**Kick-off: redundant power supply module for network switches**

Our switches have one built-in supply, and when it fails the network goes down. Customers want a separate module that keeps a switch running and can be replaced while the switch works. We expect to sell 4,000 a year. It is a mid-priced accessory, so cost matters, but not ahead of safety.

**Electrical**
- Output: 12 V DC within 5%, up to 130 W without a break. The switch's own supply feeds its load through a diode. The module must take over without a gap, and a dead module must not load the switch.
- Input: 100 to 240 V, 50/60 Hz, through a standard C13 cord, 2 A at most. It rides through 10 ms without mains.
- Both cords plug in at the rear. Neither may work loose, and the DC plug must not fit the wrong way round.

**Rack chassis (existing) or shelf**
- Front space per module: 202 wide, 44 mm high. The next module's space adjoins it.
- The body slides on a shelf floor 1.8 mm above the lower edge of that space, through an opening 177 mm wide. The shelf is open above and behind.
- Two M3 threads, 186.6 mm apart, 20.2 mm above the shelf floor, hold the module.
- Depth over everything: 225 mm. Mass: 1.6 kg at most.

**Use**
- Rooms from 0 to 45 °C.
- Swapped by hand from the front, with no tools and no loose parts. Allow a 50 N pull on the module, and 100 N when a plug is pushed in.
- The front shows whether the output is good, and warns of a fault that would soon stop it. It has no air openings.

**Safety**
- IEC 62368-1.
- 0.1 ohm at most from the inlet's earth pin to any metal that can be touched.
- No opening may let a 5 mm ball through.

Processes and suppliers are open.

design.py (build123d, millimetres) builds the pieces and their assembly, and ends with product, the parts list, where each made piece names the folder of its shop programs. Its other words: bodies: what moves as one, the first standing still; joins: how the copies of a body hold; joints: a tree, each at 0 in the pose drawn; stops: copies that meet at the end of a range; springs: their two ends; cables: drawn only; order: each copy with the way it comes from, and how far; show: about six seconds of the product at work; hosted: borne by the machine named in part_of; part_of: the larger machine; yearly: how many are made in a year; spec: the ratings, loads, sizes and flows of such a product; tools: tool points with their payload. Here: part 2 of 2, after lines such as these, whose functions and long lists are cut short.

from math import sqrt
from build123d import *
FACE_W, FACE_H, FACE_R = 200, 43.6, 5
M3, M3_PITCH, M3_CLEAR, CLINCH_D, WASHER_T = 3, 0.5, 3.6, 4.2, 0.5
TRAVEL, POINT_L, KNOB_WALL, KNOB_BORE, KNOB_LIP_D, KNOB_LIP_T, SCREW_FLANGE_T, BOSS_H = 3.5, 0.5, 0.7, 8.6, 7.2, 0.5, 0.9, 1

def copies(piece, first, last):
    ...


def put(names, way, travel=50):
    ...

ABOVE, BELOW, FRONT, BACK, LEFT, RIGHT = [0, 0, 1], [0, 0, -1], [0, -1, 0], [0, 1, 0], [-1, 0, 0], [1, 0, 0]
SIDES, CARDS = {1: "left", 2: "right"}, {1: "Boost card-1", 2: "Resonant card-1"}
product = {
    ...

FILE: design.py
    "order": [
        {"put": ["Tray-1"]},  # the nuts of tray and cover are clinched while these are still flat
        put(copies("Clinch nut", 1, 3), RIGHT, 15),
        put(copies("Clinch nut", 4, 6), LEFT, 15),
        put(copies("Clinch nut", 7, 8), FRONT, 15),
        put(copies("Standoff", 1, 9) + ["Earth stud-1"], BELOW, 15),
        put(["Insulator-1"], ABOVE),
        put(["Toothed washer-1"], ABOVE),
        put(["Earth lug-1"], ABOVE),
        put(["Earth nut-1"], ABOVE),
        put(["Mains inlet-1"], BACK, 30),
        put(copies("Inlet screw", 1, 2), BACK, 15),
        {"group": "lights", "steps": [{"put": ["Light board-1"]}, put(["Holder-1", "Lower LED-1", "Upper LED-1"], ABOVE, 15)]},
        put(["@lights"], ABOVE),
        {"group": "primary", "steps": [{"put": ["Primary heat sink-1"]}, put(copies("MOSFET", 1, 3) + ["Boost diode-1"], RIGHT, 15),
                                       put(copies("Device screw", 1, 4), RIGHT, 15)]},
        {"group": "secondary", "steps": [{"put": ["Secondary heat sink-1"]}, put(copies("Rectifier", 1, 2), LEFT, 15),
                                         put(copies("Device screw", 5, 6), LEFT, 15)]},
        {"group": "boost control", "steps": [{"put": ["Boost card-1"]}, put(["Card header-1"], FRONT, 15)]},
        {"group": "resonant control", "steps": [{"put": ["Resonant card-1"]}, put(["Card header-2"], LEFT, 15)]},
        {"group": "converter", "steps": [{"put": ["Power board-1"]}, put(["@primary"], ABOVE), put(["@secondary"], ABOVE),
                                         put(copies("Sink screw", 1, 4), BELOW, 15), put(["@boost control"], ABOVE), put(["@resonant control"], ABOVE),
                                         put(["Transformer-1", "Boost choke-1", "Line choke-1", "Bulk capacitor-1", "DC socket-1"], ABOVE)]},
        {"put": ["@converter"], "path": [[0, -3, 0], [0, 0, 50]]},
        put(copies("Board screw", 1, 9), ABOVE),
        put(["Fan frame-1", "Fan rotor-1"], ABOVE),
        put(copies("Fan screw", 1, 4), BACK, 15),
        {"group": "cover", "steps": [{"put": ["Cover-1"]}, put(copies("Clinch nut", 9, 10), FRONT, 15),
                                     *[put([f"{piece}-{n}" for piece in ("Ferrule", "Spring", "Thumb screw", "Knob")], FRONT, 15) for n in SIDES],
                                     put(copies("Fold seal", 1, 2), FRONT, 15)]},
        {"put": ["@cover"], "path": [[0, -3, 0], [0, 0, 50]]},
        put(copies("Bond screw", 1, 2), BACK, 15),
        put(copies("Cover screw", 1, 3), LEFT, 15),
        put(copies("Cover screw", 4, 6), RIGHT, 15),
    ],
    "show": [
        *[{"move": {f"{side} thumbscrew.slide": TRAVEL, f"{side} thumbscrew.turn": 360 * TRAVEL / M3_PITCH}, "seconds": 1.3} for side in SIDES.values()],
        {"light": True, "seconds": 0.6},
        {"move": {"fan": 2160}, "seconds": 3, "steady": True},
    ],
    "spec": {
        "size": [FACE_W, 204, 44], "grams": 1400, "volts": 230, "watts": 150,  # 100 to 240 V in and 150 W out
        "mates": [["Mains inlet-1", "C14"], ["Thumb screw-1", "M3"]],
        "loads": [{"on": "Mains inlet-1", "newtons": 100, "way": FRONT}, {"on": "DC socket-1", "newtons": 100, "way": FRONT}],  # plugging in
        # Both cords are pulled at the rear, both thumbscrews undone, and both knobs gripped
        "swap": {"pull": FRONT, "grip": "Knob-1", "release": "left thumbscrew", "tools": False, "undo": copies("Thumb screw", 1, 2)},
        "air": {"in": LEFT, "watts": 20, "rise": 15},  # the loss at 100 V; in at both sides and out at the rear
    },
}
